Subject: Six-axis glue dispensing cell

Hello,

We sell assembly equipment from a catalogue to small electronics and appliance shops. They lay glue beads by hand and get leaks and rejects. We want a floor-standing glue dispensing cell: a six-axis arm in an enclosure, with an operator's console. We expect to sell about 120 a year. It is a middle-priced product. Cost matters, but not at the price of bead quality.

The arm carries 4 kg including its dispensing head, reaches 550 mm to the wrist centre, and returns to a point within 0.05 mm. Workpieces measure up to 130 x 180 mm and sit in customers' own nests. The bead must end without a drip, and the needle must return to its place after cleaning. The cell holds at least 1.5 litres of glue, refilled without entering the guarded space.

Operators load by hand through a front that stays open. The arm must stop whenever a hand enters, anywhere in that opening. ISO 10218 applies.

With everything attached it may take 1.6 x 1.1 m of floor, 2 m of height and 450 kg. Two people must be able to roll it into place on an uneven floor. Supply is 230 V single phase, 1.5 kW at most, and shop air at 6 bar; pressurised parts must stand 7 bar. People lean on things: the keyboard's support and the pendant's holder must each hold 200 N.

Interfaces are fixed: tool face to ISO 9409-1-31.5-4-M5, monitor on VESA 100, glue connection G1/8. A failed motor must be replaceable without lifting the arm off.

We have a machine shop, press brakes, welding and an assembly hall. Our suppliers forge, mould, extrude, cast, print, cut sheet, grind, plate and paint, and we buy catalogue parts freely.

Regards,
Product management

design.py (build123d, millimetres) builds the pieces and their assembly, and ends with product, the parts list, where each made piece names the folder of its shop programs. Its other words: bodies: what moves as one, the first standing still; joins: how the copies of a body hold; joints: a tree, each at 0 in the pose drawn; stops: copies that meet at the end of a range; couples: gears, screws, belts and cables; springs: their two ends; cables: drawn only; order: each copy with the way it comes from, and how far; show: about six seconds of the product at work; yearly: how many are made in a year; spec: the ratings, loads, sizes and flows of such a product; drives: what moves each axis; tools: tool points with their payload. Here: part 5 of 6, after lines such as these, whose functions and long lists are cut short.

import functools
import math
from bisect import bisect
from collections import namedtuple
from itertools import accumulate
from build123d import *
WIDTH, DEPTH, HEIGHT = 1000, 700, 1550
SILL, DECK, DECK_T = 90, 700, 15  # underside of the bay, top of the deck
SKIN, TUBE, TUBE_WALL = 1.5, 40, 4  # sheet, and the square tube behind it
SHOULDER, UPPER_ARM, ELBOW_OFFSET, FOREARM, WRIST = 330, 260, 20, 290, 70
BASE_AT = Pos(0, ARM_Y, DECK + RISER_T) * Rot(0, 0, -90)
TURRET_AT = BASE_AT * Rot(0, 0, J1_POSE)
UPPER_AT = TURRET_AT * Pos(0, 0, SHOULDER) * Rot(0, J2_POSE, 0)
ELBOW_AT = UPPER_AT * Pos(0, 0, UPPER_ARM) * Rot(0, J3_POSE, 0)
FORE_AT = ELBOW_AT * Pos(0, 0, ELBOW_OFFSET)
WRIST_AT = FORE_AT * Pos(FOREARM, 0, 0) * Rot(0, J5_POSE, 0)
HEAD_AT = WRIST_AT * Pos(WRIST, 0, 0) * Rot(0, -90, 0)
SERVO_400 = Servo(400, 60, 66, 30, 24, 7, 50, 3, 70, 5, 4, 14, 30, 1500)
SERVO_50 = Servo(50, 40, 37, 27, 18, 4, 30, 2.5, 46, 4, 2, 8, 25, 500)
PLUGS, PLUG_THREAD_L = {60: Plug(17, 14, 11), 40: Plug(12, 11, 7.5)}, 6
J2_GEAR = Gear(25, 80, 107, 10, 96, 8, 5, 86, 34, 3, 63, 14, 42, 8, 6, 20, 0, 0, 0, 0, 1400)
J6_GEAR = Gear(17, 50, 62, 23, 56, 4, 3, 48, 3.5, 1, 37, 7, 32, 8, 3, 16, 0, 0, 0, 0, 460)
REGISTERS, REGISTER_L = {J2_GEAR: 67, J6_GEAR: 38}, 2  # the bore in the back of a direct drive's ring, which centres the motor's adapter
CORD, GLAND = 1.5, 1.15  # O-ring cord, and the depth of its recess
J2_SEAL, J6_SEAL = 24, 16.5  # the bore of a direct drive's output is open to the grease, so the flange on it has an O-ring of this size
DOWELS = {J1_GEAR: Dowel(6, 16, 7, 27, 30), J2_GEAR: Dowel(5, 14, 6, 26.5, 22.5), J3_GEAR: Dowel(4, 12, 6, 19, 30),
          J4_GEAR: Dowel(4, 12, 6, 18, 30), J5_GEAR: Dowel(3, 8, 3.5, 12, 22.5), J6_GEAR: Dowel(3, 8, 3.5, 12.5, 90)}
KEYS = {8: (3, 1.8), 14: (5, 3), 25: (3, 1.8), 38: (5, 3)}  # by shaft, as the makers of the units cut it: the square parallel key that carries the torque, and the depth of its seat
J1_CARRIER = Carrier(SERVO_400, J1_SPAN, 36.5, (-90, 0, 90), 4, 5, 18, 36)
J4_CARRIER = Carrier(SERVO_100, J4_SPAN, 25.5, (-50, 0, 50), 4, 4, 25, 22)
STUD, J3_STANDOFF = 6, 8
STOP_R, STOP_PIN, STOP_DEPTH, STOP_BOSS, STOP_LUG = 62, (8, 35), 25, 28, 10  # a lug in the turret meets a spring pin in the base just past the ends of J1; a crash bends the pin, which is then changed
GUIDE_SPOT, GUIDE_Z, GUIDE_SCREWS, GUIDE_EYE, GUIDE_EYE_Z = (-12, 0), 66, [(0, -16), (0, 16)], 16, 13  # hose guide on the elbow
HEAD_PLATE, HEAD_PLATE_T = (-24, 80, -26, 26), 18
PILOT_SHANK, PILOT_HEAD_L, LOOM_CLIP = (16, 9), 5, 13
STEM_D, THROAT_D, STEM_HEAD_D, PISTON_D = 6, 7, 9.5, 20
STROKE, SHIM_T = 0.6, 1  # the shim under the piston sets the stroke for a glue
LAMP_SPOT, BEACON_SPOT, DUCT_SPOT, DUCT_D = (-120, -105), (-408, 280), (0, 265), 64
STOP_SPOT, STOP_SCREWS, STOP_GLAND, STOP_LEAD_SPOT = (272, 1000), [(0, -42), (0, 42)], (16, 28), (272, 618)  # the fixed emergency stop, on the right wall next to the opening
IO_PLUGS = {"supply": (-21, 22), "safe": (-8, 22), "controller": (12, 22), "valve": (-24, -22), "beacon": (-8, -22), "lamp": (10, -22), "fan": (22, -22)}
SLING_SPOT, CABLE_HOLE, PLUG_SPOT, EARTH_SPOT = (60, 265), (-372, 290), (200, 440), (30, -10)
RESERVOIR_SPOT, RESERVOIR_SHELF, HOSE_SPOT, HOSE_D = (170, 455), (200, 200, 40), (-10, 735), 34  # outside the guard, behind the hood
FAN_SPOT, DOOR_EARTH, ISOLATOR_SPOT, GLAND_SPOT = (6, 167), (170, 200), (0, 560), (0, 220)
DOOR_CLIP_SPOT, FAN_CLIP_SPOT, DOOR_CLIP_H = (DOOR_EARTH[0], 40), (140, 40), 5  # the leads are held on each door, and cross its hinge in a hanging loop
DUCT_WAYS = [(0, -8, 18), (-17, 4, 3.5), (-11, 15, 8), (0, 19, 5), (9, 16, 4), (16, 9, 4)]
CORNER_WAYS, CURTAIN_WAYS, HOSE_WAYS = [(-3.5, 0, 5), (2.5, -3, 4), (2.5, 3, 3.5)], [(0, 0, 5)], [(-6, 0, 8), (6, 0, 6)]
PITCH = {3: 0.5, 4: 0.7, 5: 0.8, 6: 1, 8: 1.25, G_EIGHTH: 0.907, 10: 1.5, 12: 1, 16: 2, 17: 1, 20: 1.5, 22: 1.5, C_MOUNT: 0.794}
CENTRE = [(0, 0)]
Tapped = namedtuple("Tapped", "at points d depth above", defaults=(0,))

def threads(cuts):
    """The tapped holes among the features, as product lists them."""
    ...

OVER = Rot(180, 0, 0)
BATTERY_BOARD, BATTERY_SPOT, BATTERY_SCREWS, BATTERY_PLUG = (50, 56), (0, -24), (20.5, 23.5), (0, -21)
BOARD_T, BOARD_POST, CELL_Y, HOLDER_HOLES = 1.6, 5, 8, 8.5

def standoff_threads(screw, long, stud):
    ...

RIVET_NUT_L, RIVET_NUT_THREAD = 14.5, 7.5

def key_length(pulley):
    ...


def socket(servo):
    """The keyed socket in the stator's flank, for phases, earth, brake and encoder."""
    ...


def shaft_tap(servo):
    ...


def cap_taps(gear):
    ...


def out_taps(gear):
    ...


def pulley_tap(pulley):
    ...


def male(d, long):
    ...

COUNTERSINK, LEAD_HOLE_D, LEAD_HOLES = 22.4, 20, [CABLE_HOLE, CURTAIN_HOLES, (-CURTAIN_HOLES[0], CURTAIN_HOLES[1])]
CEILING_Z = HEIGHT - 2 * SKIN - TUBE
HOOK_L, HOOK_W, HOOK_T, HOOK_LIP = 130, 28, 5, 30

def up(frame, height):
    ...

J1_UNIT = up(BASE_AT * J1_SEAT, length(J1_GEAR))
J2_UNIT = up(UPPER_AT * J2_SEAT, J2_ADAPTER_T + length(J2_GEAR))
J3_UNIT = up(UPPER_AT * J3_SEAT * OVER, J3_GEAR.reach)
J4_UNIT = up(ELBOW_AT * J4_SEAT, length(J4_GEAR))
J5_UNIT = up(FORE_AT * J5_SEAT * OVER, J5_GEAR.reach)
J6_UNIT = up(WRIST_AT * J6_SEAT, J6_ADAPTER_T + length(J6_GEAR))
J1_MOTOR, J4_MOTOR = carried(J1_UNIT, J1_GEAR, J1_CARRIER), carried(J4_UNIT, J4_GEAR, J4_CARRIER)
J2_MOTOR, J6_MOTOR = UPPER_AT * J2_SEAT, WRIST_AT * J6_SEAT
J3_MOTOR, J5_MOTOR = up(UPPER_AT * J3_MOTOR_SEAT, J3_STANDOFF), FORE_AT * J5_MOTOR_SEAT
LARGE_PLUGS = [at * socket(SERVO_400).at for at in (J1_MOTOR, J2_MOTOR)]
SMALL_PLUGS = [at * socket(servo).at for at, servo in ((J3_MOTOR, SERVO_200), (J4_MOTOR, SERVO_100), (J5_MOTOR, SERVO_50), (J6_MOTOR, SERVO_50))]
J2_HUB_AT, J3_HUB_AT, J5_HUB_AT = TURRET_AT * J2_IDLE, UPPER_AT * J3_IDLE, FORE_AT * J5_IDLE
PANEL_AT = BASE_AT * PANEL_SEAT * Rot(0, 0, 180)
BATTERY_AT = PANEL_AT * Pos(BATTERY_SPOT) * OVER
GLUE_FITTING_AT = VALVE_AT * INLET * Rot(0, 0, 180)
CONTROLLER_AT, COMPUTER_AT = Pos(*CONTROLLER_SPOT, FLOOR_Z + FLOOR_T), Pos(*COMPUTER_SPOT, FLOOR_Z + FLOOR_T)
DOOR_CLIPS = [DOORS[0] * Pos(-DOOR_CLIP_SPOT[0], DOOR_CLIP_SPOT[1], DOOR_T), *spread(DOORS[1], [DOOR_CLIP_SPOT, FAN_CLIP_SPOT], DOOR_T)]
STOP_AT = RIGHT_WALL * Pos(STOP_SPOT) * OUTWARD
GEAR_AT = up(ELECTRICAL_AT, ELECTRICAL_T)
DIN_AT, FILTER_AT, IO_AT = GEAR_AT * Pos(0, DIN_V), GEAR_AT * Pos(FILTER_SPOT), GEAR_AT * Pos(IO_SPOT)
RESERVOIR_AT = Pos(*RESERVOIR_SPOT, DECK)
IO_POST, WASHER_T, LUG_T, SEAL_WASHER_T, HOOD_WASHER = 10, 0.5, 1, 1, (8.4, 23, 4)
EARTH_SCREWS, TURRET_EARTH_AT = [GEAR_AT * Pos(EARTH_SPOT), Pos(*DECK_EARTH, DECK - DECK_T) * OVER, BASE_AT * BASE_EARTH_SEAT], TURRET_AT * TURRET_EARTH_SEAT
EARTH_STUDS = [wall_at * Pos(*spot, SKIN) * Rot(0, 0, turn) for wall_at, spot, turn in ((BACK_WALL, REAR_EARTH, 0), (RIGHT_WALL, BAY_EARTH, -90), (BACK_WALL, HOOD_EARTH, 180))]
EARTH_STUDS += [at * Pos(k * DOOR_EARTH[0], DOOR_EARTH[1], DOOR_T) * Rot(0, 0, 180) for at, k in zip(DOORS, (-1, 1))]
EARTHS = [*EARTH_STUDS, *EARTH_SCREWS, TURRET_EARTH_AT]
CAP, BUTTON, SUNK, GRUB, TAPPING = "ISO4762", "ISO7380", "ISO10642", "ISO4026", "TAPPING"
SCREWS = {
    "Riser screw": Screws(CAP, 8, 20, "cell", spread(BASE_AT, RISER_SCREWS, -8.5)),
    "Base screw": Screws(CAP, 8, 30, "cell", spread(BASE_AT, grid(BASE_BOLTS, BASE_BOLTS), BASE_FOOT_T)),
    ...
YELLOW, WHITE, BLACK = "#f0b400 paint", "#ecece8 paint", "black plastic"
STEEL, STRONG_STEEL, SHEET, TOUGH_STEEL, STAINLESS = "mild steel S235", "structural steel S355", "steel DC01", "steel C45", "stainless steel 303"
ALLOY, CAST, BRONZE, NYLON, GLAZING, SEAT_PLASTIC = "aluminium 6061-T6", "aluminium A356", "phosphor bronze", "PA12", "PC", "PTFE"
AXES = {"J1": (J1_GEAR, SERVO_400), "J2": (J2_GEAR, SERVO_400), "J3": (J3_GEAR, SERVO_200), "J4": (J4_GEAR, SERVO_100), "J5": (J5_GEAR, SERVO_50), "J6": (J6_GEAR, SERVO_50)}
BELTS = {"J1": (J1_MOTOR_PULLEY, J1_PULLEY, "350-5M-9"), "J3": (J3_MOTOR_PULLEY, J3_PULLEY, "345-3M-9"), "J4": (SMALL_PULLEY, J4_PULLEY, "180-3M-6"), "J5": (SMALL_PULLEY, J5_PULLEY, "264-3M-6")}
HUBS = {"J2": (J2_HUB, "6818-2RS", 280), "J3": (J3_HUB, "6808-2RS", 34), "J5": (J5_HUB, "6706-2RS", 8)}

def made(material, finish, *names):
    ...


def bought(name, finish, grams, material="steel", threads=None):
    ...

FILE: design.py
def drive_parts(axis):
    gear, servo = AXES[axis]
    kind, entry = "flat" if axis in ("J5", "J6") else "cup", "input shaft on ball bearings" if axis in BELTS else "Oldham coupling"
    reducer = f"{axis} {kind} strain wave reducer size {gear.size}, {gear.ratio}:1, with {entry}, crossed roller bearing and lip seal"
    motor = f"{axis} AC servo motor 200 V {servo.watts} W, 7500 rpm, with oil seal, 24 V brake and 17-bit absolute encoder"
    parts = {
        f"{axis} circular spline": bought(reducer, YELLOW if axis == "J6" else "blackened steel", gear.grams * 0.66, threads=threads(cap_taps(gear))),
        f"{axis} flexspline": bought(reducer, "steel", gear.grams * 0.19, threads=threads(out_taps(gear))),
        f"{axis} wave generator": bought(reducer, "steel", gear.grams * 0.15),
        f"{axis} dowel": {"bought": "ISO2338 {}x{}".format(*DOWELS[gear])},
        f"{axis} stator": bought(motor, "black paint", servo.grams * 0.5, threads=threads([socket(servo)])),
        f"{axis} rotor": bought(motor, "steel", servo.grams * 0.2, threads=threads(shaft_tap(servo))),
        f"{axis} brake": bought(motor, "dark grey paint", servo.grams * 0.24),
        f"{axis} encoder": bought(motor, "#c0281e plastic", servo.grams * 0.06, "PBT")}
    if axis in BELTS:
        *wheels, belt = BELTS[axis]
        for name, wheel in zip(("motor", "input"), wheels):
            parts[f"{axis} {name} pulley"] = bought(f"timing pulley HTD {wheel.pitch}M, {wheel.teeth} teeth, bore {wheel.bore} with keyway ({axis} {name})", "aluminium", wheel.teeth * wheel.pitch / 4 if wheel.pitch == 5 else wheel.width + 1, "aluminium", threads(pulley_tap(wheel)))
            side, long = KEYS[wheel.bore][0], key_length(wheel)
            parts[f"{axis} {name} key"] = bought(f"parallel key DIN 6885 A {side} x {side} x {long}", "steel", round(side * side * long / 140, 1))
        parts[f"{axis} belt"] = bought(f"timing belt HTD {belt}", "black rubber", 8, "rubber")
    if axis in HUBS:
        hub, number, grams = HUBS[axis]
        parts |= {f"{axis} bearing {which} ring": bought("ball bearing {} {} x {} x {}".format(number, *hub.bearing), "steel", grams / 2) for which in ("inner", "outer")}
    return parts


def standoff(screw, long, stud):
    return bought(f"hexagon standoff M{screw} x {long}, male-female", "zinc steel", long / 4, threads=standoff_threads(screw, long, stud))


def motor_plug(size):
    thread, long, _ = PLUGS[size]
    return bought(f"keyed hybrid motor plug M{thread} x 1, 10 poles and earth, 250 V {thread - 7} A", "nickel", long, "brass", male(thread, PLUG_THREAD_L))


def gasket(cover, grams):
    return bought(f"soft polyurethane bead, cured in place on the {cover}", "black rubber", grams, "rubber PU")


def nut_thread(d):
    return [{"male": False, "d": d, "pitch": PITCH[d], "from": [0, 0, 0], "to": [0, 0, 5]}]


def o_ring(bore, material="rubber NBR"):
    return {"bought": f"ORING {bore}x{CORD}", "material": material, "finish": "black rubber"}


def each(name, *numbers):
    return [f"{name}-{k}" for k in numbers]


def several(name, count):
    return each(name, *range(1, count + 1))


def one(*names):
    return [f"{name}-1" for name in names]


def point(frame, *at):
    return [round(v, 4) for v in (frame * Pos(*at)).position]


def way(frame, *direction):
    return [round(v, 6) for v in (frame * Pos(*direction)).position - frame.position]


def screws_of(body_name):
    return [copy for name, row in SCREWS.items() if row.body == body_name for copy in several(name, len(row.places))]

def motor_case(axis):
    return one(f"{axis} stator", f"{axis} brake", f"{axis} encoder")


def earth_parts(at):
    k = next(k for k, other in enumerate(EARTHS, 1) if other is at)
    return each("Toothed washer", k) + each("Earth lug", k)


MOTOR_PLUGS = dict(zip(AXES, several("Large motor plug", 2) + several("Small motor plug", 4)))
COVERS = {"Right cheek cover": "Cheek gasket-1", "Left cheek cover": "Cheek gasket-2", "Right arm cover": "Arm gasket-1", "Left arm cover": "Arm gasket-2",
          "Right forearm cover": "Forearm gasket-1", "Left forearm cover": "Forearm gasket-2", "Elbow cap": "Elbow gasket-1", "Wrist cap": "Wrist gasket-1"}
SIDES = {"left": 1, "right": 2}
BODIES = {
    "cell": [],
    "turret": one("Turret", "Saddle plug", "Right cheek cover", "Left cheek cover", "J1 flexspline", "J1 dowel", "J2 flexspline", "J2 dowel", "J2 output O-ring", "J2 drive flange", "J2 hub", "J2 bearing inner ring")
    + several("Cheek gasket", 2) + earth_parts(TURRET_EARTH_AT),
    "upper arm": one("Upper arm", "Right arm cover", "Left arm cover", "J2 circular spline", "J2 adapter", "J2 O-ring", "J2 pilot O-ring", "J2 bearing outer ring", "J3 circular spline", "J3 hub", "J3 bearing inner ring", "J3 belt", "Motor plate", "Arm cable clip")
    + several("Arm gasket", 2) + several("J3 standoff", 4) + motor_case("J2") + motor_case("J3") + [MOTOR_PLUGS["J2"], MOTOR_PLUGS["J3"]],
    "elbow": one("Elbow", "Elbow cap", "Elbow gasket", "Hose guide", "J3 flexspline", "J3 dowel", "J3 bearing outer ring", "J4 circular spline", "J4 carrier", "J4 belt") + several("J4 standoff", 3) + motor_case("J4") + [MOTOR_PLUGS["J4"]],
    "forearm": one("Forearm", "Throat plug", "Right forearm cover", "Left forearm cover", "J4 flexspline", "J4 dowel", "J5 circular spline", "J5 hub", "J5 bearing inner ring", "J5 belt", "Forearm cable clip")
    + several("Forearm gasket", 2) + motor_case("J5") + ["Motor plate-2", MOTOR_PLUGS["J5"]],
    "wrist": one("Wrist", "Wrist cap", "Wrist gasket", "J5 flexspline", "J5 dowel", "J5 bearing outer ring", "J6 circular spline", "J6 adapter", "J6 O-ring", "J6 pilot O-ring") + several("Nose dowel", 2) + motor_case("J6") + [MOTOR_PLUGS["J6"]],
    "head": one("J6 flexspline", "J6 dowel", "J6 output O-ring", "Tool flange", "Head plate", "Head pilot", "Head dowel", "Head cheek", "Camera", "Lens", "Ring light", "Solenoid valve", "Glue body", "Air cylinder", "Cylinder cap", "Outlet cap", "Valve spring", "Cap seal", "Outlet seal", "Needle", "Air fitting", "Glue fitting")
    + one("Valve seat", "Stem bush", "Stroke shim", "Loom clip") + several("Stem seal", 2) + several("Cheek dowel", 4),
    **{f"{side} door": one(f"{side.title()} door") + each("Hinge leaf", 2 * k - 1, 2 * k) + each("Door lock", k) + each("Lock nut", k) + each("Lock wave washer", k) + each("Earth stud", 3 + k) + each("Earth nut", 3 + k)
       + earth_parts(EARTH_STUDS[2 + k]) + each("Door cable clip", k) + ["Fan-1", "Door cable clip-3"] * (side == "right") for side, k in SIDES.items()},
    **{f"{side} lock": each("Lock insert", k) + each("Lock tongue", k) for side, k in SIDES.items()},
    "stem": one("Valve stem", "Piston", "Piston seal", "Piston washer"),
    **{f"{axis} rotor": one(f"{axis} rotor", *((f"{axis} motor pulley", f"{axis} motor key") if axis in BELTS else [f"{axis} wave generator"])) for axis in AXES},
    **{f"{axis} input": one(f"{axis} wave generator", f"{axis} input pulley", f"{axis} input key") for axis in BELTS},
}


def hinge(name, on_body, moves, frame, axis=(0, 0, 1), **more):
    return {"name": name, "type": "hinge", "on": on_body, "moves": moves, "at": point(frame, 0, 0, 0), "axis": way(frame, *axis), **more}


def span(low, high, pose):
    return [low - pose, high - pose]


# Each drive: the body that carries its motor, its motor's and its reducer's frame, and the sense in which the wave generator follows the axis.
TRAINS = {"J1": ("cell", J1_MOTOR, J1_UNIT, -1), "J2": ("upper arm", J2_MOTOR, J2_UNIT, -1), "J3": ("upper arm", J3_MOTOR, J3_UNIT * OVER, -1),
          "J4": ("elbow", J4_MOTOR, J4_UNIT, -1), "J5": ("forearm", J5_MOTOR, J5_UNIT * OVER, 1), "J6": ("wrist", J6_MOTOR, J6_UNIT, -1)}
# Rated and peak N m (the lesser of the motor through its gearing at 75%, and the reducer), and degrees a second. The 4 kg payload includes the head.
RATINGS = {"J1": (76, 178, 460), "J2": (76, 178, 460), "J3": (35, 56, 520), "J4": (17.9, 44, 560), "J5": (9.5, 28, 560), "J6": (5.9, 17.9, 900)}


def couples(axis):
    follower = f"{axis} input" if axis in BELTS else f"{axis} rotor"
    found = [{"follows": follower, "drive": axis, "ratio": TRAINS[axis][3] * AXES[axis][0].ratio, "between": one(f"{axis} wave generator", f"{axis} flexspline"), "unit": True}]
    return found + [{"follows": f"{axis} rotor", "drive": follower, "between": one(f"{axis} motor pulley", f"{axis} input pulley"), "belt": f"{axis} belt-1"}] * (axis in BELTS)


def joined(how, *pairs):
    return [[a, b, how] for a, b in pairs]


def welds(first, second):
    return joined("weld", *zip(first, second))


# ---------------------------------------------------------------- order of assembly
# Bay, hood and console are each powder coated after their last weld, and the harness is threaded as each joint closes
CELL, DOWN, FRONT, BACK, LEFT, RIGHT = Location(), (0, 0, -1), (0, -1, 0), (0, 1, 0), (-1, 0, 0), (1, 0, 0)


def put(names, frame=CELL, direction=(0, 0, 1), travel=60):
    return [{"put": [names if "@" in names else f"{names}-1"] if isinstance(names, str) else names, "from": way(frame, *direction), "travel": travel}]


def fasten(*names, more=2):
    """A step for each side that these screws come from."""
    steps = []
    for name in names:
        sides = {}
        for k, at in enumerate(SCREWS[name].places):
            sides.setdefault(tuple(way(at, 0, 0, 1)), []).append(f"{name}-{k + 1}")
        steps += [{"put": group, "from": list(side), "travel": SCREWS[name].long + more} for side, group in sides.items()]
    return steps


def aside(name, steps, frame=CELL, direction=(0, 0, 1), travel=60):
    return [{"group": name, "steps": steps}, *put(f"@{name}", frame, direction, travel)]


def reducer(axis):
    return one(f"{axis} circular spline", f"{axis} flexspline", f"{axis} wave generator")


def bearing(axis):
    return one(f"{axis} bearing inner ring", f"{axis} bearing outer ring")


def motor_on(axis, plate):
    """The motor screwed to its plate or adapter, with its pulley."""
    frame = TRAINS[axis][1]
    steps = put([plate]) + ([] if axis in BELTS else put(f"{axis} pilot O-ring", frame, DOWN, 10)) + put(motor_case(axis) + one(f"{axis} rotor"), frame, DOWN, 40) + fasten(f"{axis} motor screw")
    return steps + (put(f"{axis} motor key", frame, LEFT, 8) + put(f"{axis} motor pulley", frame, travel=30) + fasten(f"{axis} motor grub") if axis in BELTS else put(f"{axis} O-ring", frame, travel=30))


def dowelled(axis):
    frame = TRAINS[axis][2] * (OVER if axis in ("J3", "J5") else Location())
    return put(reducer(axis)) + put(f"{axis} dowel", frame, travel=20)


def reducer_with_pulley(axis):
    frame = TRAINS[axis][2]
    return dowelled(axis) + put(f"{axis} input key", frame, LEFT, 8) + put(f"{axis} input pulley", frame, DOWN if axis in ("J1", "J4") else (0, 0, 1), 30) + fasten(f"{axis} input grub")


def direct_drive(axis):
    return motor_on(axis, f"{axis} adapter-1") + aside(f"{axis} gear", dowelled(axis), TRAINS[axis][1]) + fasten(f"{axis} shaft screw")


def plug_in(axis, link=CELL, *moves):
    """The plug goes into its socket; where the motor is in its link by then, it comes by these moves through the left window."""
    lift = way(TRAINS[axis][1], PLUG_THREAD_L + 1, 0, 0)
    return [{"put": [MOTOR_PLUGS[axis]], "path": [lift, *(way(link, *move) for move in moves)]}]


def cover_on(name, frame, direction=(0, 0, 1)):
    return aside(name.lower(), put(name) + [{"put": [COVERS[name]], "in_place": "poured"}], frame, direction)


def earth(at, fixing):
    """Washer and lug at that place, then their nut or screw."""
    return [step for copy in (*earth_parts(at), fixing) for step in put([copy], at)]


def belt_on(axis):
    # J1 and J4: the belt is hung on the input pulley, and the motor's pulley goes into it. J3 and J5: it is slipped over both. Each motor is then drawn back in its slots and screwed tight.
    return [{"put": one(f"{axis} belt"), "in_place": "wound"}]


def hang_door(side):
    """Hinges are welded to door and panel with the door shut; lock, fan and cable clamps go on the door at the bench, well away from the seams."""
    k, name = SIDES[side], f"{side.title()} door"
    lock = [*put(each("Door lock", k) + each("Lock insert", k), direction=BACK), *put(each("Lock nut", k), direction=FRONT), *put(each("Lock wave washer", k), direction=FRONT),
            *put(each("Lock tongue", k), direction=FRONT), *fasten(f"{side.title()} lock screw")]
    fan = put("Fan", direction=FRONT) + fasten("Fan screw") + put(["Door cable clip-3"], direction=FRONT) if side == "right" else []
    steps = [*put(name), *put(each("Earth stud", 3 + k), direction=BACK), *earth(EARTH_STUDS[2 + k], f"Earth nut-{3 + k}"), *put(each("Door cable clip", k), direction=FRONT), *lock, *fan]
    hinges = [step for j in (2 * k - 1, 2 * k) for step in put(each("Hinge body", j) + each("Hinge leaf", j), direction=BACK)]
    return [{"group": f"{side} door", "steps": steps}, {"put": [f"@{side} door"], "path": [[(2 * k - 3) * 18, 0, 0], [0, 60, 0]]}, *hinges]


BAY_RAILS, HOOD_RAILS = ["Long rail-1", "Rear rail-1", "Long rail-2", "Rear rail-2"], each("Long rail", 3, 4)
BAY_STEPS = [
    *put(several("Foot plate", 4)), *put(several("Leg", 4)), *put(BAY_RAILS[:2], direction=DOWN), *put(each("Side rail", 1, 2, 3, 4)),
    *put(several("Castor plate", 4), direction=DOWN), *put("Floor", travel=600), *put(BAY_RAILS[2:]), *put(each("Side rail", 5, 6, 7, 8)), *put(several("Mounting strip", 2), travel=540), *put(several("Deck pad", 4)),
    *put("Front panel", direction=FRONT), *put("Left panel", direction=LEFT), *aside("right panel", put("Right panel") + put(["Earth stud-2"], direction=RIGHT), direction=RIGHT),
    *aside("rear panel", put("Rear panel") + put("Earth stud", direction=BACK), direction=BACK), *put("Pendant hook", direction=LEFT), *put("Reservoir shelf", direction=BACK),
    *earth(EARTH_STUDS[0], "Earth nut-1"), *earth(EARTH_STUDS[1], "Earth nut-2"), *put(several("Castor", 4), direction=DOWN), *fasten("Castor screw"),
    *(step for k in range(1, 5) for step in aside(f"foot {k}", put(each("Levelling foot", k) + each("Foot pad", k)) + put(each("Foot nut", k)), direction=DOWN)),
    *put("Filter regulator", direction=LEFT), *fasten("Regulator screw", more=60), *put(one("Port grommet", "Entry grommet"), direction=LEFT, travel=20), *put(["Small grommet-3"], direction=RIGHT, travel=20),
    *put("Isolator", direction=FRONT, travel=100), *fasten("Isolator screw"), *put("Mains gland", direction=BACK), *put("Gland nut", direction=FRONT),
    *aside("switchgear", [
        *put("Electrical plate"), *put("DIN rail", GEAR_AT), *fasten("Rail screw"),
        *(step for name in ("Breaker-1", "Terminal block-1", "Contactor-1", "Contactor-2", "Safety relay-1", "Power supply-1") for step in put([name], GEAR_AT)),
        *put("Mains filter", GEAR_AT), *fasten("Filter screw"), *earth(EARTH_SCREWS[0], "Earth screw-1"), *put(several("IO standoff", 4), GEAR_AT), *put("IO board", GEAR_AT), *fasten("IO board screw")], direction=BACK, travel=170),
    *fasten("Electrical plate screw", more=160), *put("Robot controller", direction=BACK, travel=600), *fasten("Controller screw"), *put("Computer", direction=BACK, travel=260), *fasten("Computer screw"),
    *aside("deck", [*put("Deck"), *put("Purge stand"), *fasten("Stand screw"), *put("Purge shelf"), *fasten("Shelf screw"), *put(one("Deck grommet", "Corner grommet") + several("Lead grommet", 2), travel=30), *put(several("Riser dowel", 2)),
                    *earth(EARTH_SCREWS[1], "Earth screw-2"), *put("Hatch cover", direction=DOWN), *fasten("Hatch screw")]), *fasten("Deck screw"),
    *put("Riser"), *fasten("Riser screw"), *put(several("Base dowel", 2))]
ARM_STEPS = [
    *aside("base", [
        *put("Base"), *put("J1 stop pin"), *earth(EARTH_SCREWS[2], "Earth screw-3"), *aside("J1 gear", reducer_with_pulley("J1") + put(several("J1 standoff", 3), direction=DOWN), travel=80), *fasten("J1 ring screw"), *belt_on("J1"),
        *aside("J1 motor", motor_on("J1", "J1 carrier-1") + plug_in("J1") + put("Base cable clip", direction=DOWN) + fasten("Base clip screw"), direction=DOWN, travel=170), *fasten("J1 carrier screw"),
        *aside("connector", [*put("Connector plate"), *put("Arm socket", PANEL_AT), *fasten("Socket screw"), *put(several("Battery standoff", 4), BATTERY_AT), *put("Battery board", BATTERY_AT), *fasten("Battery board screw")], PANEL_AT),
        *fasten("Connector plate screw")]), *fasten("Base screw"),
    *put("Turret"), *fasten("J1 output screw"), *put("Saddle plug", travel=20), *earth(TURRET_EARTH_AT, "Turret earth screw-1"),
    *aside("upper arm", put("Upper arm") + put(bearing("J2"), J2_HUB_AT), travel=150), *aside("J2 drive", direct_drive("J2"), J2_MOTOR, travel=190), *fasten("J2 ring screw"),
    *aside("drive flange", put("J2 drive flange") + put("J2 output O-ring", J2_MOTOR, DOWN, 10), J2_MOTOR),
    *fasten("J2 output screw", "J2 flange screw"), *plug_in("J2", UPPER_AT, (-16, 0, 92), (0, 60, 0)), *put("J2 hub", J2_HUB_AT), *fasten("J2 hub screw"),
    *put("Elbow", travel=130), *aside("J3 gear", reducer_with_pulley("J3"), J3_MOTOR), *fasten("J3 ring screw", "J3 output screw"),
    *aside("J3 idler", put("J3 hub") + put(bearing("J3"), J3_HUB_AT, DOWN, 20), J3_HUB_AT), *fasten("J3 hub screw"), *put(several("J3 standoff", 4), J3_MOTOR, travel=10),
    *aside("J3 motor", motor_on("J3", "Motor plate-1"), J3_MOTOR, travel=130), *fasten("J3 plate screw"), *plug_in("J3", UPPER_AT, (24, 18, 0), (0, 0, 20), (0, 75, 0)), *belt_on("J3"),
    *aside("J4 gear", reducer_with_pulley("J4"), J4_MOTOR), *fasten("J4 ring screw"), *put(several("J4 standoff", 3), J4_MOTOR, DOWN, 130), *belt_on("J4"),
    *aside("J4 motor", motor_on("J4", "J4 carrier-1") + plug_in("J4"), J4_MOTOR, DOWN, 130), *fasten("J4 carrier screw"),
    *put("Forearm", J4_MOTOR), *fasten("J4 output screw"), *put("Throat plug", J4_MOTOR, travel=20),
    *aside("wrist", put("Wrist") + put(several("Nose dowel", 2), J6_MOTOR, travel=10), J4_MOTOR, travel=100), *aside("J5 gear", reducer_with_pulley("J5"), J5_MOTOR), *fasten("J5 ring screw", "J5 output screw"),
    *aside("J5 idler", put("J5 hub") + put(bearing("J5"), J5_HUB_AT, DOWN, 20), J5_HUB_AT), *fasten("J5 hub screw"),
    *aside("J5 motor", motor_on("J5", "Motor plate-2"), J5_MOTOR, travel=100), *fasten("J5 plate screw"), *plug_in("J5", FORE_AT, (0, 80, 0)), *belt_on("J5"),
    *aside("J6 drive", direct_drive("J6"), J6_MOTOR, travel=100), *fasten("J6 ring screw", more=20), *put([MOTOR_PLUGS["J6"]], J5_HUB_AT, travel=40),
    *aside("tool flange", put("Tool flange") + put("J6 output O-ring", J6_MOTOR, DOWN, 10), J6_MOTOR), *fasten("J6 output screw", more=20),
    *put(one("Arm cable clip", "Forearm cable clip"), J2_HUB_AT), *fasten("Arm clip screw", "Forearm clip screw"),
    *cover_on("Wrist cap", J6_MOTOR, DOWN), *cover_on("Elbow cap", J4_MOTOR, DOWN), *put("Hose guide", ELBOW_AT),
    *(step for link in ("cheek", "arm", "forearm") for step in cover_on(f"Right {link} cover", J2_MOTOR) + cover_on(f"Left {link} cover", J2_HUB_AT)),
    *fasten("Wrist cap screw", "Elbow cap screw", "Guide screw", "Cheek cover screw", "Cheek top screw", "Arm cover screw", "Forearm cover screw")]
VALVE_STEPS = [
    *put("Glue body"), *put("Valve seat", direction=DOWN), *put("Valve stem", direction=DOWN), *put(["Stem seal-1"]), *put(["Stem seal-2"]), *put("Stem bush"), *put("Air cylinder"), *put("Stroke shim"), *put("Valve spring"),
    *aside("piston", put("Piston") + put("Piston seal", travel=10)), *put("Piston washer"), *fasten("Piston screw"), *put("Cap seal"), *put("Cylinder cap"), *fasten("Cylinder screw"),
    *put("Outlet seal", direction=DOWN), *put("Outlet cap", direction=DOWN), *fasten("Outlet screw"), *put("Needle", direction=DOWN), *put("Air fitting"), *put("Glue fitting", GLUE_FITTING_AT)]
HEAD_STEPS = [
    *aside("head", [
        *put("Head plate"), *put(one("Head pilot", "Head dowel")), *put("Solenoid valve"), *fasten("Solenoid screw"), *put("Loom clip", HEAD_AT, RIGHT), *fasten("Loom clip screw"),
        *aside("cheek", put("Head cheek") + put(each("Cheek dowel", 1, 2), travel=10) + put(each("Cheek dowel", 3, 4), HEAD_AT, FRONT, 10), direction=DOWN), *fasten("Head cheek screw"),
        *aside("valve", VALVE_STEPS, HEAD_AT, FRONT), *aside("camera", put("Camera") + put("Lens", direction=DOWN, travel=10), HEAD_AT, FRONT), *fasten("Valve screw", "Camera screw"), *put("Ring light", direction=DOWN), *fasten("Ring light screw")], direction=DOWN),
    *fasten("Head screw")]
HOOD_STEPS = [
    *aside("hood", [
        *put(several("Front post", 2) + several("Rear post", 2)), *put(several("Hood tab", 4), direction=DOWN), *put(each("Side rail", 9, 10), direction=DOWN, travel=100), *put(several("Mullion", 4)),
        *put(each("Side rail", 11, 12), travel=150), *put(each("Side rail", 13, 14)), *put(HOOD_RAILS), *put("Left hood side", direction=LEFT),
        *aside("right hood side", put("Right hood side") + put(each("Clinch nut", 8, 9), direction=LEFT, travel=10), direction=RIGHT),
        *put(["Liner-1"], direction=RIGHT), *put(["Liner-2"], direction=LEFT), *put("Ceiling", direction=BACK, travel=720),
        *aside("hood back", put("Hood back") + put(["Earth stud-3"], direction=BACK), direction=BACK), *aside("roof", put("Roof") + put(several("Clinch nut", 3), direction=DOWN, travel=10)), *earth(EARTH_STUDS[2], "Earth nut-3"), *put(several("Rivet nut", 4), direction=LEFT),
        *put("Left pane", direction=LEFT), *put("Right pane", direction=RIGHT), *fasten("Pane screw"), *put(["Window frame-1"], direction=RIGHT), *put(["Window frame-2"], direction=LEFT), *fasten("Window frame screw"),
        *put("Back frame", direction=FRONT), *put("Back pane", direction=BACK), *fasten("Back pane screw"), *put("Lamp", direction=DOWN), *put(["Hose guide-2", "Ceiling grommet-1"], direction=DOWN), *put("Hose grommet", direction=FRONT, travel=20), *fasten("Lamp screw", "Ceiling guide screw"), *put(one("Beacon", "Beacon lens")), *fasten("Beacon screw"),
        *put(each("Light curtain", 1) + each("Light curtain end", 1, 2), direction=FRONT), *put(each("Light curtain", 2) + each("Light curtain end", 3, 4), direction=FRONT), *fasten("Curtain screw")], travel=720),
    *put(several("Hood washer", 4), travel=10), *fasten("Hood screw"), *put(one("Emergency stop", "Emergency button"), direction=RIGHT), *fasten("Stop box screw"), *put("Reservoir", direction=BACK), *fasten("Reservoir screw"),
    *aside("console arm", [
        *put("Console foot"), *put(several("Console arm", 2), direction=LEFT),
        *aside("console back", put("Console back") + put(each("Clinch nut", 4, 5), direction=FRONT, travel=10) + put(each("Clinch nut", 6, 7), direction=BACK, travel=10), direction=LEFT),
        *put(each("Tube cap", 1, 3), direction=BACK), *put(each("Tube cap", 2, 4), direction=FRONT), *put("Console grommet", direction=LEFT, travel=20)], direction=LEFT), *fasten("Console foot screw"),
    *aside("console", [
        *put("Console front"), *put("Monitor plate", direction=LEFT), *aside("tray", put("Tray") + put(several("Tray gusset", 2), direction=DOWN, travel=70), direction=LEFT), *put("Mouse shelf", direction=BACK), *put("Monitor", direction=LEFT), *fasten("Monitor screw"), *put(several("Push button", 2), direction=LEFT),
        *put(several("Button nut", 2), direction=RIGHT), *put("Keyboard", travel=10), *fasten("Keyboard screw"), *put("USB socket", direction=LEFT), *fasten("USB screw"), *put(several("USB nut", 2), direction=RIGHT, travel=30),
        *put(["Small grommet-1"], direction=RIGHT, travel=20), *put(["Small grommet-2"], direction=DOWN, travel=20)], direction=LEFT, travel=120), *fasten("Console screw"),
    *hang_door("left"), *hang_door("right"), *put("Mains plug"), {"put": one("Teach pendant", "Enabling switch", "Stop button"), "path": [[0, 0, HOOK_LIP - 1], [-100, 0, 0]]}]

# ---------------------------------------------------------------- cables and hoses
BLACK_LEAD, GREY_LEAD, BLUE_LEAD, ORANGE_LEAD, EARTH_LEAD = "black rubber", "grey plastic", "#2456a8 plastic", "#d9622b plastic", "#7fb21c plastic"
PLACES = {"cell": ("cell", CELL), "base": ("cell", BASE_AT), "battery": ("cell", up(BATTERY_AT, BOARD_POST + BOARD_T)), "gear": ("cell", GEAR_AT), "io": ("cell", up(IO_AT, IO_POST + BOARD_T)),
          "controller": ("cell", CONTROLLER_AT), "computer": ("cell", COMPUTER_AT), "tank": ("cell", RESERVOIR_AT), "left door": ("left door", CELL), "right door": ("right door", CELL),
          "turret": ("turret", TURRET_AT), "upper arm": ("upper arm", UPPER_AT), "elbow": ("elbow", ELBOW_AT), "forearm": ("forearm", FORE_AT), "wrist": ("wrist", WRIST_AT), "head": ("head", HEAD_AT)}
Spot = namedtuple("Spot", "carrier at ahead", defaults=(None,))
UP = (0, 0, 1)


def via(place, *points):
    carrier, frame = PLACES[place]
    return [Spot(carrier, Vector(point(frame, *p))) for p in points]


def held(place, at, ahead, frame=None):
    """A spot where a terminal, clip or hole sets the cable's way."""
    carrier, frame = PLACES[place][0], PLACES[place][1] if frame is None else frame
    return [Spot(carrier, Vector(point(frame, *at)), Vector(way(frame, *ahead)))]


def motor_end(axis):
    return held(TRAINS[axis][0], (0, 0, PLUGS[AXES[axis][1].size].long), DOWN, dict(zip(AXES, LARGE_PLUGS + SMALL_PLUGS))[axis])


def lug_end(place, frame):
    return held(place, (0, 17, WASHER_T + 2.5), FRONT, frame)


def io_plug(name, ahead=UP):
    return held("io", IO_PLUGS[name], ahead)


def from_above(*at):
    return held("gear", at, FRONT)


def from_below(*at):
    return held("gear", at, BACK)


def through_deck(spot, hole, ahead=UP):
    return [held("cell", (spot[0] + hole[0], spot[1] + hole[1], z), ahead)[0] for z in (DECK - DECK_T - 3, DECK + 4)[::ahead[2]]]


def through_back(hole, ahead=FRONT):
    return [held("cell", (HOSE_SPOT[0] + hole[0], y, HOSE_SPOT[1]), ahead)[0] for y in (DEPTH / 2 - SKIN - 4, DEPTH / 2 + 3)[::ahead[1]]]


def headings(spots):
    """The way that a smooth curve takes at each of its spots."""
    chords = [b.at - a.at for a, b in zip(spots, spots[1:])]
    free = [None, *((a / a.length ** 2 + b / b.length ** 2).normalized() for a, b in zip(chords, chords[1:])), None]
    ways = [loose if spot.ahead is None else spot.ahead for spot, loose in zip(spots, free)]
    for end, beside in ((0, 1), (-1, -2)):
        if ways[end] is None:
            ways[end] = chords[end] * (2 * chords[end].dot(ways[beside]) / chords[end].length ** 2) - ways[beside]
    return ways


def lane(stations, aside, above):
    """One strand of a loom, so far beside and above its middle; a station is (place, point, degrees that the loom has twisted since the last)."""
    middle, across, strand = [via(place, at)[0] for place, at, _ in stations], Vector(RIGHT), []
    for spot, ahead, (_, _, twist) in zip(middle, headings(middle), stations):
        across = (across - ahead * across.dot(ahead)).normalized().rotate(Axis((0, 0, 0), ahead), twist)
        strand.append(Spot(spot.carrier, spot.at + across * aside + ahead.cross(across) * above, ahead))
    return strand


def cable(d, finish, spots):
    return {"d": d, "finish": finish, "through": [[spot.carrier, [round(v, 2) for v in spot.at], [round(v, 3) for v in ahead]] for spot, ahead in zip(spots, headings(spots))]}


# The harness: up the hollow J1, under the left covers and through the idle hubs, with half a turn round the J2 motor for slack. At J5 its last lead lies in a loose coil round the hub.
HARNESS = [
    ("base", (-83, 41.5, 82), 46), ("base", (-40, 25, 75.5), -2), ("base", (-10.5, 5.5, 98.5), 0), ("base", (4, -1.5, 167), -1), ("turret", (-0.5, -1, 207), -3), ("turret", (-18.5, 12, 221.5), -6),
    ("turret", (-35, 41.5, 221), 1), ("turret", (-31.5, 78.5, 222.5), -7), ("turret", (-15, 96.5, 254), 12), ("turret", (1, 86.5, 289.5), 17), ("turret", (0, 57.5, 297), 9),
    ("turret", (-0.5, 51.5, 296), 0), ("upper arm", (23.5, 0.5, -37.5), 26), ("upper arm", (50.5, -6, -13.5), 24), ("upper arm", (42.5, 1.5, 32.5), 1), ("upper arm", (15.5, 16.5, 75.5), -14),
    ("upper arm", (4, 37.5, 113), 6), ("upper arm", (-1, 58, 143.5), 1), ("upper arm", (-4, 61, 176), -5), ("upper arm", (-1.5, 63, 201), -3), ("upper arm", (-1, 64.5, 237.5), 10),
    ("upper arm", (-4, 49, 253.5), 33)]
# The hoses and leads of the head hang from the ceiling's guide in a loop of 980, for the 880 that the elbow's guide can move away. They slide in that guide, arch over the wrist, and are clamped on the head.
DRESS = [
    ("cell", (40, 295, 958), 21), ("cell", (53, 325, 1419), 29), ("cell", (51, 311, 1478), 7), ("cell", (*SLING_SPOT, CEILING_Z - GUIDE_EYE_Z), 17), ("cell", (59, 241, 1479), 3),
    ("cell", (58, 232, 1420), 8), ("cell", (52, 226, 1170), 10), ("cell", (34, 162, 1070), 23), ("cell", (14, 98, 1170), 22), ("cell", (4, 70, 1340), 3), ("cell", (-4, -20, 1415), -1),
    ("elbow", (*GUIDE_SPOT, GUIDE_Z + GUIDE_EYE_Z), 0), ("elbow", (65, 4, 86), 3), ("forearm", (148, 10, 106), 3), ("forearm", (240, 7, 137), 2), ("head", (86, 2, 90), 3), ("head", (89, 1, 20), 3),
    ("head", (88, 0, -HEAD_PLATE_T / 2), 1)]

# Rails: 230 V 16 A from the plug, through main switch, breaker with residual current trip and filter, to the terminals. From there: the controller's logic (1 A); its six
#   amplifiers (5 A, 12 A peak) through two contactors in series; the 24 V 5 A supply. Earth runs in every mains cable. The cord's earth lands on the earth terminals, and from
#   these a wire of its own goes to electrical plate, rear panel, bay, deck, hood, each door and the arm's base; the turret has one from the arm socket's earth.
# 24 V: safety relay with both coils and light curtains (0.7 A), computer with monitor and camera (2.6 A), IO board (0.7 A, fused 2 A).
# Each motor has one lead from the arm's socket, of loose fine-stranded ETFE cores in a braided sleeve, so that it twists: three phases and earth from its amplifier
#   (J1, J2: 0.75 mm2 for 2.8 A, 8.5 A peak; the others 0.5 mm2 for up to 1.6 A, 4.8 A peak), 24 V 0.3 A from its brake output, and the encoder's 5 V, 0 V, backup core and
#   serial pair in a screen (0.14 mm2). A motor plug's 10 poles: 3 phases, 2 brake, 5 V, 0 V, backup, 2 serial; earth and screen are on its shell. Behind the socket the battery board's
#   lead is spliced to the six backup cores (3.6 V) and to 0 V, so the counts last with the arm unplugged.
#   The socket's 42 poles: 18 phases, 6 brakes and their return, 12 serial, 2 of the shared 5 V, 3 spare; earths and screens are on its frame.
# The safety relay reads, each on two channels, the light curtain, the fixed emergency stop, and by the stop board the pendant's stop button and enabling switch. It drops both
#   contactors, the brakes and the valve's feed, and watches each contactor's mirror contact, which runs in the coil's lead. Reset goes to the relay, which passes start on to the controller.
#   For teaching, the pendant's key sets the relay's mode input: the enabling switch then takes the curtain's place, at 250 mm a second.
# The controller's outputs switch valve and beacon on the IO board, which also feeds lamp and fan.
# The shop's air enters the filter regulator, and leaves its tee at 6 bar for the solenoid and for the reservoir, which presses the glue to the valve.
# Behind lamp, beacon and monitor the leads wear a thick-walled shrink sleeve where they pass the sheet, since a grommet's lip has no room there.
CABLES = [
    cable(7, ORANGE_LEAD, via("base", (-153, -8, 112.5), (-127, -29.5, 103), (-65, -37, 88.5), (-26, -54.5, 96), (40, -46, 73), (11.5, 8, 56.5)) + motor_end("J1")),  # J1 motor
    cable(7, ORANGE_LEAD, via("base", (-153, -2.5, 110.5), (-137.5, 15.5, 105.5), (-117.5, 30.5, 98)) + lane(HARNESS, -6.7, 2.7)[:12]
          + via("upper arm", (-19, 13.5, -40.5), (-50.5, -9, 20), (-39, 0, 67.5), (-16.5, 17.5, 73)) + motor_end("J2")),  # J2 motor
    cable(6, ORANGE_LEAD, via("base", (-153, 10, 116), (-135.5, 25.5, 111), (-112, 40, 98.5)) + lane(HARNESS, -3.1, -2.7)[:15] + via("upper arm", (9, -2.5, 67), (-12.5, -0.5, 81.5)) + motor_end("J3")),  # J3 motor
    cable(6, ORANGE_LEAD, via("base", (-153, 2, 117), (-132.5, 20, 111), (-109.5, 35.5, 102)) + lane(HARNESS, 0, 2.7) + via("elbow", (-16.5, 28, -6.5), (-51.5, 3.5, 14), (-45, -8, 45.5), (-8, -5, 48))
          + motor_end("J4")),  # J4 motor
    cable(6, ORANGE_LEAD, via("base", (-153, 8, 126.5), (-136.5, 27.5, 121), (-115, 44.5, 107)) + lane(HARNESS, 3.1, -2.7) + via("elbow", (14.5, 12, 11.5), (51, -2, 19.5)) + via("forearm", (118, -4, 1))
          + motor_end("J5")),  # J5 motor
    cable(6, ORANGE_LEAD, via("base", (-153, -0.5, 124.5), (-132.5, 23.5, 117.5), (-111, 40, 108)) + lane(HARNESS, 6.2, 2.7) + via("elbow", (12.5, 11, 24.5), (52.5, 5, 20))
          + via("forearm", (118.5, 2.5, -3.5), (149, 19, 3), (173.5, 39.5, 10.5)) + held("forearm", (206, 47, 14), RIGHT)
          + via("forearm", (241, 45.5, 19), (289, 50, 29), (310, 55.5, -3), (281.5, 55.5, -28.5), (238, 48, -11), (238, 50.5, 12.5), (256, 55, 25.5)) + held("forearm", (278, 57, 16), (0.6, 0, -0.8))
          + via("forearm", (286.5, 51, 4.7)) + held("forearm", (FOREARM, 37, 0), FRONT) + motor_end("J6")),  # J6 motor
    cable(3, BLUE_LEAD, via("base", (-153, -4, 114.5), (-139.5, -4, 106), (-138, -2, 94)) + via("battery", BATTERY_PLUG)),  # encoder battery
    cable(3.5, EARTH_LEAD, via("base", (-153, -5, 127), (-135, 16.5, 125), (-118.5, 38.5, 116.5)) + lane(HARNESS, 8.2, -2.7)[:7] + via("turret", (-17.5, 68.5, 217.5)) + lug_end("turret", TURRET_EARTH_AT)),  # arm socket's earth to the turret
    cable(18, BLACK_LEAD, held("controller", (-165, 165, 250), LEFT) + via("cell", (12, 158, 427)) + through_deck(DUCT_SPOT, DUCT_WAYS[0]) + held("cell", (0, 257, 744), UP) + via("cell", (0, 236, 794))
          + held("cell", (0, 186, 815), FRONT)),  # arm cable
    cable(6, BLACK_LEAD, held("tank", (30, 0, 230), UP) + via("cell", (165, 450, 986), (67, 430, 921), (2, 404, 769)) + through_back(HOSE_WAYS[1]) + via("cell", (12, 306, 775)) + lane(DRESS, 2.2, 2.2)
          + via("head", (90, 3, -51)) + held("head", (86, 1, -107), DOWN)),  # glue hose
    cable(4, BLACK_LEAD, via("cell", (-526, 142, 256), (-525, 134, 340), (-518, 114, 460), (-520, 112, 542), (-495, 120, 557), (-400, 130, 565), (-70, 160, 591), (3, 239, 620))
          + through_deck(DUCT_SPOT, DUCT_WAYS[4]) + lane(DRESS, -1.9, -2.9) + via("head", (85, -18, -39), (87, -52, -13), (88, -56, 27), (76, -23, 63)) + held("head", (72, -10, 23), DOWN)),  # air to the solenoid
    cable(5, BLACK_LEAD, held("computer", (110, 60, 50), RIGHT) + via("cell", (-60, 265, 260), (-35, 262, 560)) + through_deck(DUCT_SPOT, DUCT_WAYS[3]) + lane(DRESS, -3.4, 1.6) + via("head", (87, -3, -42))
          + held("head", (62.5, 1.5, -60), LEFT)),  # camera
    cable(4, BLACK_LEAD, io_plug("valve") + via("cell", (-91, 252, 321), (10, 241, 560)) + through_deck(DUCT_SPOT, DUCT_WAYS[5]) + lane(DRESS, 2.4, -3)
          + via("head", (81, -14, -41), (75, -47, -14), (75, -56, 29), (63, -26, 66)) + held("head", (60, -10, 29), DOWN)),  # solenoid coil
    cable(4, BLUE_LEAD, held("head", (85, -10, 10), RIGHT) + via("head", (106, -8, 1)) + held("head", (112, 1, -50), DOWN)),  # solenoid to air cylinder
    cable(3, BLACK_LEAD, via("head", (38, -13, -76), (36, -28, -92), (40, -26, -120), (42, -25, -140))),  # camera to ring light
    cable(8, BLACK_LEAD, via("cell", (-526, 150, 241), (-528, 178, 246), (-530, 208, 305), (-529, 186, 405), (-533, 134, 489), (-520, 126, 545), (-495, 131, 560), (-400, 150, 579), (-59, 151, 607), (-14, 270, 643))
          + through_deck(DUCT_SPOT, DUCT_WAYS[2]) + via("cell", (-13, 289, 726)) + held("cell", (-15, 311, HOSE_SPOT[1]), BACK) + through_back(HOSE_WAYS[0], BACK)
          + via("cell", (-14, 412, 780), (36, 450, 931), (105, 455, 975)) + held("tank", (-30, 0, 226), DOWN)),  # air to reservoir
    cable(10, BLACK_LEAD, held("cell", (*PLUG_SPOT, 26), LEFT) + via("cell", (110, 443, 21), (24, 457, 60), (-5, 447, 177)) + held("cell", (0, 376, GLAND_SPOT[1]), FRONT)
          + held("cell", (0, 340, GLAND_SPOT[1]), FRONT) + via("cell", (21, 281, 270)) + held("cell", (0, 312, 528), UP)),  # plug to main switch
    cable(3.5, EARTH_LEAD, via("cell", (-8, 310, 528), (-30, 300, 490), (-300, 260, 454)) + from_below(84, 80, 28)),  # cord's earth to the earth terminals
    cable(8, GREY_LEAD, held("cell", (-32, 305, 575), LEFT) + via("cell", (-200, 322, 605), (-363, 265, 623)) + from_above(150, 152.5, 28)),  # main switch to breaker
    cable(8, GREY_LEAD, held("gear", (150, 67.5, 28), FRONT) + held("gear", (132, -42, 22), FRONT)),  # breaker to filter
    cable(8, GREY_LEAD, held("gear", (80, -42, 22), BACK) + from_below(108, 80, 20)),  # filter to terminals
    cable(3.5, EARTH_LEAD, held("gear", (72, 80, 12), FRONT) + via("gear", (56, 47, 11)) + lug_end("cell", EARTH_SCREWS[0])),  # earth terminal to the electrical plate
    cable(3.5, EARTH_LEAD, held("gear", (98, 140, 28), BACK) + via("gear", (86, 188, 67)) + via("cell", (-200, 330, 590), (-50, 338, 534), (-18, 341, 517)) + lug_end("cell", EARTH_STUDS[0])),  # earth terminal to the rear panel
    cable(3.5, EARTH_LEAD, held("gear", (104, 140, 12), BACK) + via("cell", (-338, 197, 619), (-299, 165, 631), (100, 120, 619), (450, 135, 601)) + lug_end("cell", EARTH_STUDS[1])),  # earth terminal to the bay
    cable(3.5, EARTH_LEAD, held("gear", (116, 140, 12), BACK) + via("cell", (-350, 196, 625), (-313, 193, 670)) + lug_end("cell", EARTH_SCREWS[1])),  # earth terminal to the deck
    cable(3.5, EARTH_LEAD, held("gear", (124, 140, 28), BACK) + via("cell", (-368, 260, 630)) + through_deck(CABLE_HOLE, CORNER_WAYS[2]) + via("cell", (-390, 327, 731)) + lug_end("cell", EARTH_STUDS[2])),  # earth terminal to the hood
    cable(3.5, EARTH_LEAD, held("gear", (110, 140, 28), BACK) + via("cell", (-320, 235, 630), (-60, 257, 630)) + through_deck(DUCT_SPOT, DUCT_WAYS[1]) + via("cell", (-20, 238, 829), (-6, 147, 918))
          + lug_end("cell", EARTH_SCREWS[2])),  # earth terminal to the arm's base
    cable(3.5, EARTH_LEAD, held("gear", (124, 80, 28), FRONT) + via("cell", (-379, 235, 380), (-410, 280, 300)) + via("left door", (-416, 330, 345))
          + held("left door", (0, 0, DOOR_CLIP_H), BACK, DOOR_CLIPS[0]) + lug_end("left door", EARTH_STUDS[3])),  # earth terminal to the left door
    cable(3.5, EARTH_LEAD, held("gear", (94, 80, 28), FRONT) + via("cell", (-299, 246, 433), (2, 225, 499), (300, 220, 571), (403, 206, 510), (417, 270, 310)) + via("right door", (415, 330, 345))
          + held("right door", (0, 0, DOOR_CLIP_H), BACK, DOOR_CLIPS[1]) + lug_end("right door", EARTH_STUDS[4])),  # earth terminal to the right door
    cable(6, GREY_LEAD, held("gear", (72, 140, 16), BACK) + via("gear", (65, 170, 21), (35, 175, 44)) + from_above(26, 149, 52)),  # terminals to first contactor
    cable(6, GREY_LEAD, held("gear", (46, 71, 45), FRONT) + via("gear", (15, 37, 45)) + from_below(-16, 71, 45)),  # first to second contactor
    cable(8, GREY_LEAD, held("gear", (-10, 149, 48), BACK) + via("gear", (-55, 209, 60)) + via("cell", (-7, 226, 598), (88, 254, 533)) + held("controller", (-135, 210, 350), FRONT)),  # second contactor to the amplifiers
    cable(6, GREY_LEAD, held("gear", (80, 140, 28), BACK) + via("gear", (52, 200, 35)) + via("cell", (-151, 223, 623), (-1, 215, 618), (125, 249, 551)) + held("controller", (-105, 210, 350), FRONT)),  # terminals to the controller
    cable(6, GREY_LEAD, held("gear", (88, 140, 12), BACK) + via("gear", (52, 195, 23), (-90, 208, 20)) + from_above(-120, 172.5, 22)),  # terminals to power supply
    cable(4, BLUE_LEAD, held("gear", (-120, 47.5, 30), FRONT) + via("gear", (-121, -20, 47)) + io_plug("supply", DOWN)),  # 24 V to IO board
    cable(4, BLUE_LEAD, held("gear", (-116, 47.5, 66), FRONT) + via("gear", (-88, 26, 66)) + from_below(-74, 60.5, 66)),  # 24 V to safety relay
    cable(5, BLUE_LEAD, held("gear", (-130, 47.5, 66), FRONT) + via("cell", (-101, 274, 302)) + held("computer", (110, 85, 50), LEFT)),  # 24 V to computer
    cable(4, BLUE_LEAD, held("gear", (-60, 159.5, 12), BACK) + via("gear", (-45, 195, 13), (19, 189, 14)) + from_above(34, 149, 14)),  # relay to first contactor
    cable(4, BLUE_LEAD, held("gear", (-54, 159.5, 26), BACK) + via("gear", (-27, 187, 26)) + from_above(-10, 149, 26)),  # relay to second contactor
    cable(4, BLUE_LEAD, held("gear", (-78, 60.5, 24), FRONT) + via("gear", (-98, -27, 50)) + io_plug("safe", DOWN)),  # relay to the valve's feed
    cable(5, GREY_LEAD, held("gear", (-56, 60.5, 40), FRONT) + via("gear", (-101, -3, 73)) + via("cell", (56, 256, 420)) + held("controller", (-135, 210, 270), FRONT)),  # relay to the stop board
    cable(5, BLACK_LEAD, held("cell", (-464.5, -366, 706), RIGHT) + via("cell", (-440, -355, 706), (-412, -336, 716), (-392, -312, 729)) + through_deck(LEAD_HOLES[2], CURTAIN_WAYS[0], DOWN)
          + via("cell", (-350, -240, 620), (-200, 147, 646), (-187, 234, 635)) + from_above(-58, 159.5, 68)),  # left light curtain
    cable(5, BLACK_LEAD, held("cell", (464.5, -366, 706), LEFT) + via("cell", (440, -355, 706), (412, -336, 716), (392, -312, 729)) + through_deck(LEAD_HOLES[1], CURTAIN_WAYS[0], DOWN)
          + via("cell", (330, -250, 621), (-156, 110, 628), (-178, 225, 634)) + from_above(-68, 159.5, 54)),  # right light curtain
    cable(5, BLACK_LEAD, held("cell", (STOP_GLAND[0], -48, STOP_GLAND[1]), FRONT, STOP_AT) + via("cell", (556, -272, 657)) + held("cell", (500, -STOP_LEAD_SPOT[0], STOP_LEAD_SPOT[1]), LEFT)
          + via("cell", (380, -241, 612), (-120, 104, 626), (-161, 204, 629)) + from_above(-78, 159.5, 40)),  # emergency stop
    cable(6, GREY_LEAD, io_plug("controller") + via("cell", (-124, 271, 359), (63, 268, 337)) + held("controller", (-135, 210, 170), FRONT)),  # controller outputs to IO board
    cable(5, GREY_LEAD, via("cell", (-408, 280, 1610), (-408, 280, 1550), (-410, 282, 1506), (-380, 290, 1300)) + through_deck(CABLE_HOLE, CORNER_WAYS[0], DOWN)
          + via("cell", (-425, 265, 609), (-436, 225, 330), (-380, 245, 285), (-170, 255, 301)) + io_plug("beacon", DOWN)),  # beacon

    cable(4, GREY_LEAD, via("cell", (-120, -105, 1507), (-109, -85, 1520), (-160, -50, 1525), (-361, 225, 1526), (-399, 277, 1523), (-407, 277, 1507), (-374, 285, 1300))
          + through_deck(CABLE_HOLE, CORNER_WAYS[1], DOWN) + via("cell", (-420, 258, 605), (-432, 222, 336), (-379, 242, 292), (-183, 249, 312)) + io_plug("lamp", DOWN)),  # lamp
    cable(4, BLUE_LEAD, via("right door", (310, 331, 560), (367, 338, 538)) + held("right door", (0, 0, DOOR_CLIP_H), FRONT, DOOR_CLIPS[2]) + via("right door", (385, 335, 339))
          + via("cell", (393, 284, 290), (380, 214, 371), (295, 210, 280), (-59, 249, 269), (-150, 249, 296)) + io_plug("fan", DOWN)),  # fan
    cable(5, GREY_LEAD, held("computer", (110, -40, 45), RIGHT) + via("cell", (-40, 130, 185)) + held("controller", (-165, 115, 55), RIGHT)),  # computer to controller
    cable(10, BLACK_LEAD, via("cell", (-650, -55, 1176), (-601, -44, 1143), (-596, 7, 988), (-570, 25, 918), (-546, 36, 909), (-517, 94, 907), (-528, 241, 800), (-540, 275, 666), (-525, 278, 605), (-503, 276, 576), (-452, 271, 545), (-460, 264, 260))
          + held("computer", (-110, 55, 45), RIGHT)),  # console
    cable(5, BLACK_LEAD, via("cell", (-610, -20, 930), (-584, -7, 921), (-561, 23, 906), (-540, 35, 901), (-524, 90, 884), (-530, 236, 790), (-538, 264, 660), (-522, 268, 594), (-500, 268, 568), (-449, 258, 522), (-331, 294, 449), (-205, 267, 439))
          + from_below(-54, 60.5, 66)),  # push buttons
    cable(4, BLUE_LEAD, via("cell", (-610, -90, 930), (-585, -58, 935), (-610, -24, 936))),  # start to reset button
    cable(3, BLACK_LEAD, via("cell", (-682, 30, 906), (-667, 35, 911), (-646, 36, 913), (-625, 30, 950), (-625, -30, 1130), (-636, -48, 1176), (-650, -49, 1181))),  # keyboard
    cable(3, BLACK_LEAD, via("cell", (-802, -141, 856), (-749, -109, 860), (-679, 4, 866), (-669, 6, 903), (-660, 30, 912), (-649, 33, 912), (-628, 17, 947), (-630, -51, 1130), (-636, -60, 1174), (-650, -61, 1181))),  # USB socket
    cable(9, BLACK_LEAD, via("cell", (-597, 235, 497), (-598, 246, 410), (-592, 305, 300), (-588, 298, 158), (-608, 284, 51), (-563, 272, 18), (-519, 274, 47), (-531, 296, 131), (-535, 291, 270), (-536, 284, 460), (-533, 285, 530), (-491, 289, 570), (-437, 293, 534), (-481, 199, 427), (-423, 114, 437))
          + held("controller", (-165, 110, 290), RIGHT)),  # teach pendant
]

OVER_CUP, IN_CUP, OVER_WORK = (-70, 4, -15, 0, -19, 0), (-70, 19, -17, 0, -36, 0), (66, 13, -16, 0, -29, 13)
BEAD = [(60, 37, 0, 6, -22, -1), (70, 43, 12, 0, -12, 4), (83, 41, 8, -6, -14, 3), (91, 34, -7, -13, -28, 9), (82, 30, -23, -16, -46, 14), (62, 31, -19, 6, -42, -9)]


def go(pose, seconds, **more):
    return {"move": dict(zip(AXES, pose)), "seconds": seconds, **more}


def tucked(j1):
    return (j1, -25, -38, 0, -13, 0)


OPEN, SHUT = ({"move": {"valve": lift}, "seconds": 0.15} for lift in (STROKE, 0))
SHOW = [go(tucked(0), 0.4), go(tucked(OVER_CUP[0]), 0.4), go(OVER_CUP, 0.3), go(IN_CUP, 0.3), OPEN, SHUT, go(OVER_CUP, 0.25), go(tucked(OVER_CUP[0]), 0.3), go(tucked(OVER_WORK[0]), 0.7), go(OVER_WORK, 0.35),
        go(BEAD[0], 0.35), OPEN, *(go(pose, 0.3, steady=True) for pose in BEAD[1:] + BEAD[:1]), SHUT, go(OVER_WORK, 0.3), go(tucked(OVER_WORK[0]), 0.35), go(tucked(0), 0.4)]

product = {
    "name": "Six-axis glue dispensing cell",
    "yearly": 120,
    "pieces": {
        **made(STEEL, WHITE, "Foot plate", "Leg", "Long rail", "Rear rail", "Side rail", "Mounting strip", "Castor plate", "Deck pad", "Floor", "Front post", "Rear post", "Mullion", "Hood tab", "Console arm", "Tray gusset"),
        **made(STRONG_STEEL, WHITE, "Pendant hook", "Console foot", "Reservoir shelf"),
        **made(SHEET, WHITE, "Front panel", "Left panel", "Right panel", "Rear panel", "Left door", "Right door", "Left hood side", "Right hood side", "Liner", "Hood back", "Roof", "Ceiling", "Console back", "Console front", "Monitor plate", "Tray", "Mouse shelf"),
        **made(STEEL, "#1c1c1c paint", "Window frame", "Back frame"),
        **made(STEEL, "nickel", "Deck"),
        **made(SHEET, "zinc steel", "Hatch cover"),
        **made(STEEL, "zinc steel", "J1 carrier", "J4 carrier", "Motor plate", "Connector plate", "Electrical plate"),
        "Left pane": {"folder": "side_pane", "material": GLAZING, "finish": "#33363f plastic"},
        "Right pane": {"folder": "side_pane", "material": GLAZING, "finish": "#8d9496 plastic"},
        **made(GLAZING, "clear", "Back pane"),
        **made(CAST, YELLOW, "Base", "Turret", "Upper arm", "Elbow", "Forearm", "Wrist"),
        **made(NYLON, YELLOW, "Right cheek cover", "Left cheek cover", "Right arm cover", "Left arm cover", "Right forearm cover", "Left forearm cover", "Elbow cap", "Wrist cap"),
        **made(NYLON, BLACK, "Hose guide"),
        **made(ALLOY, "aluminium", "J2 hub", "J3 hub", "J5 hub", "J2 drive flange", "J2 adapter", "Riser", "Purge stand", "Purge shelf", "Head plate", "Head cheek", "Glue body", "Cylinder cap", "Piston"),
        **made(ALLOY, YELLOW, "J6 adapter"),
        **made(ALLOY, "black anodised aluminium", "Air cylinder"),
        **made(TOUGH_STEEL, "blackened steel", "Tool flange", "Head pilot"),
        **made(SEAT_PLASTIC, "white plastic", "Valve seat"),
        **made(BRONZE, "bronze", "Stem bush"),
        **made(STAINLESS, "stainless steel", "Valve stem", "Outlet cap"),
        **made("stainless steel 304", "stainless steel", "Valve spring"),
        **made("FR4", "green plastic", "Battery board", "IO board"),
        **{name: part for axis in AXES for name, part in drive_parts(axis).items()},
        **{name: {"bought": f"{row.standard} {'M' * (row.standard != TAPPING)}{row.d}x{row.long}"} for name, row in SCREWS.items()},
        "J1 standoff": standoff(J1_CARRIER.screw, J1_CARRIER.standoff, STUD),
        "J4 standoff": standoff(J4_CARRIER.screw, J4_CARRIER.standoff, STUD),
        "J3 standoff": standoff(3, J3_STANDOFF, STUD),
        "Large motor plug": motor_plug(60), "Small motor plug": motor_plug(40), "Nose dowel": {"bought": "ISO2338 3x10"},
        "Cheek gasket": gasket("cheek cover", 1.4), "Arm gasket": gasket("arm cover", 1.5), "Forearm gasket": gasket("forearm cover", 1.3), "Elbow gasket": gasket("elbow cap", 1), "Wrist gasket": gasket("wrist cap", 0.5),
        "Battery standoff": standoff(3, BOARD_POST, 3),
        "IO standoff": standoff(3, IO_POST, 4),
        "J2 O-ring": o_ring(REGISTERS[J2_GEAR]), "J6 O-ring": o_ring(REGISTERS[J6_GEAR]), "J2 pilot O-ring": o_ring(SERVO_400.pilot), "J6 pilot O-ring": o_ring(SERVO_50.pilot),
        "J2 output O-ring": o_ring(J2_SEAL), "J6 output O-ring": o_ring(J6_SEAL),
        "Piston seal": o_ring(17.5), "Cap seal": o_ring(PISTON_D + 1), "Piston washer": bought("copper sealing washer M3", "copper", 0.2, "copper"),
        "Stroke shim": bought(f"precision shim 6.2 x 11 x {SHIM_T}", "stainless steel", 0.5, "stainless steel 304"), "Loom clip": bought(f"cushioned steel cable clamp {LOOM_CLIP}", "black rubber", 6),
        "Stem seal": o_ring(STEM_D, "rubber FKM"), "Outlet seal": o_ring(15, "rubber FKM"),
        "Base dowel": {"bought": "ISO2338 6x16"}, "Riser dowel": {"bought": "ISO2338 6x16"}, "Head dowel": {"bought": "ISO2338 5x12"}, "Cheek dowel": {"bought": "ISO2338 3x10"}, "Foot nut": {"bought": "ISO4032 M16"},
        "Base cable clip": bought("stand-off cable clamp 27", "white plastic", 3, "PA6"),
        "Arm cable clip": bought("cable clamp 14", "white plastic", 1, "PA6"),
        "Forearm cable clip": bought("cable clamp 7", "white plastic", 0.7, "PA6"),
        "Door cable clip": bought("self-adhesive cable clamp 4", "white plastic", 1, "PA6"),
        "J1 stop pin": bought("spring pin ISO 8752 {} x {}".format(*STOP_PIN), "steel", 8),
        "Clinch nut": {"bought": "CLINCH M4"}, "Earth stud": {"bought": "STUD M4x8"}, "Earth nut": {"bought": "ISO4032 M4"}, "USB nut": {"bought": "ISO4032 M3"},
        "Rivet nut": bought("steel rivet nut M6, flat head, grip 3 to 5", "zinc steel", 4, threads=threads([Tapped(Pos(0, 0, RIVET_NUT_THREAD - RIVET_NUT_L), CENTRE, 6, RIVET_NUT_THREAD)])),
        "Tube cap": bought("ribbed end cap for 40 x 40 x 4 tube", "white plastic", 7, "LDPE"),
        "Saddle plug": bought("blanking grommet 68", "black rubber", 20, "rubber"),
        "Throat plug": bought("blanking grommet 44", "black rubber", 6, "rubber"),
        "Port grommet": bought("cable grommet 70", "black rubber", 25, "rubber"),
        "Entry grommet": bought("cable grommet 42", "black rubber", 8, "rubber"),
        "Lead grommet": bought("split sealing grommet 20 for one lead, IP54", "black rubber", 7, "rubber"),
        "Corner grommet": bought("split sealing grommet 20 for three leads, IP54", "black rubber", 7, "rubber"),
        "Hose grommet": bought("split sealing grommet 34 for two hoses", "black rubber", 10, "rubber"),
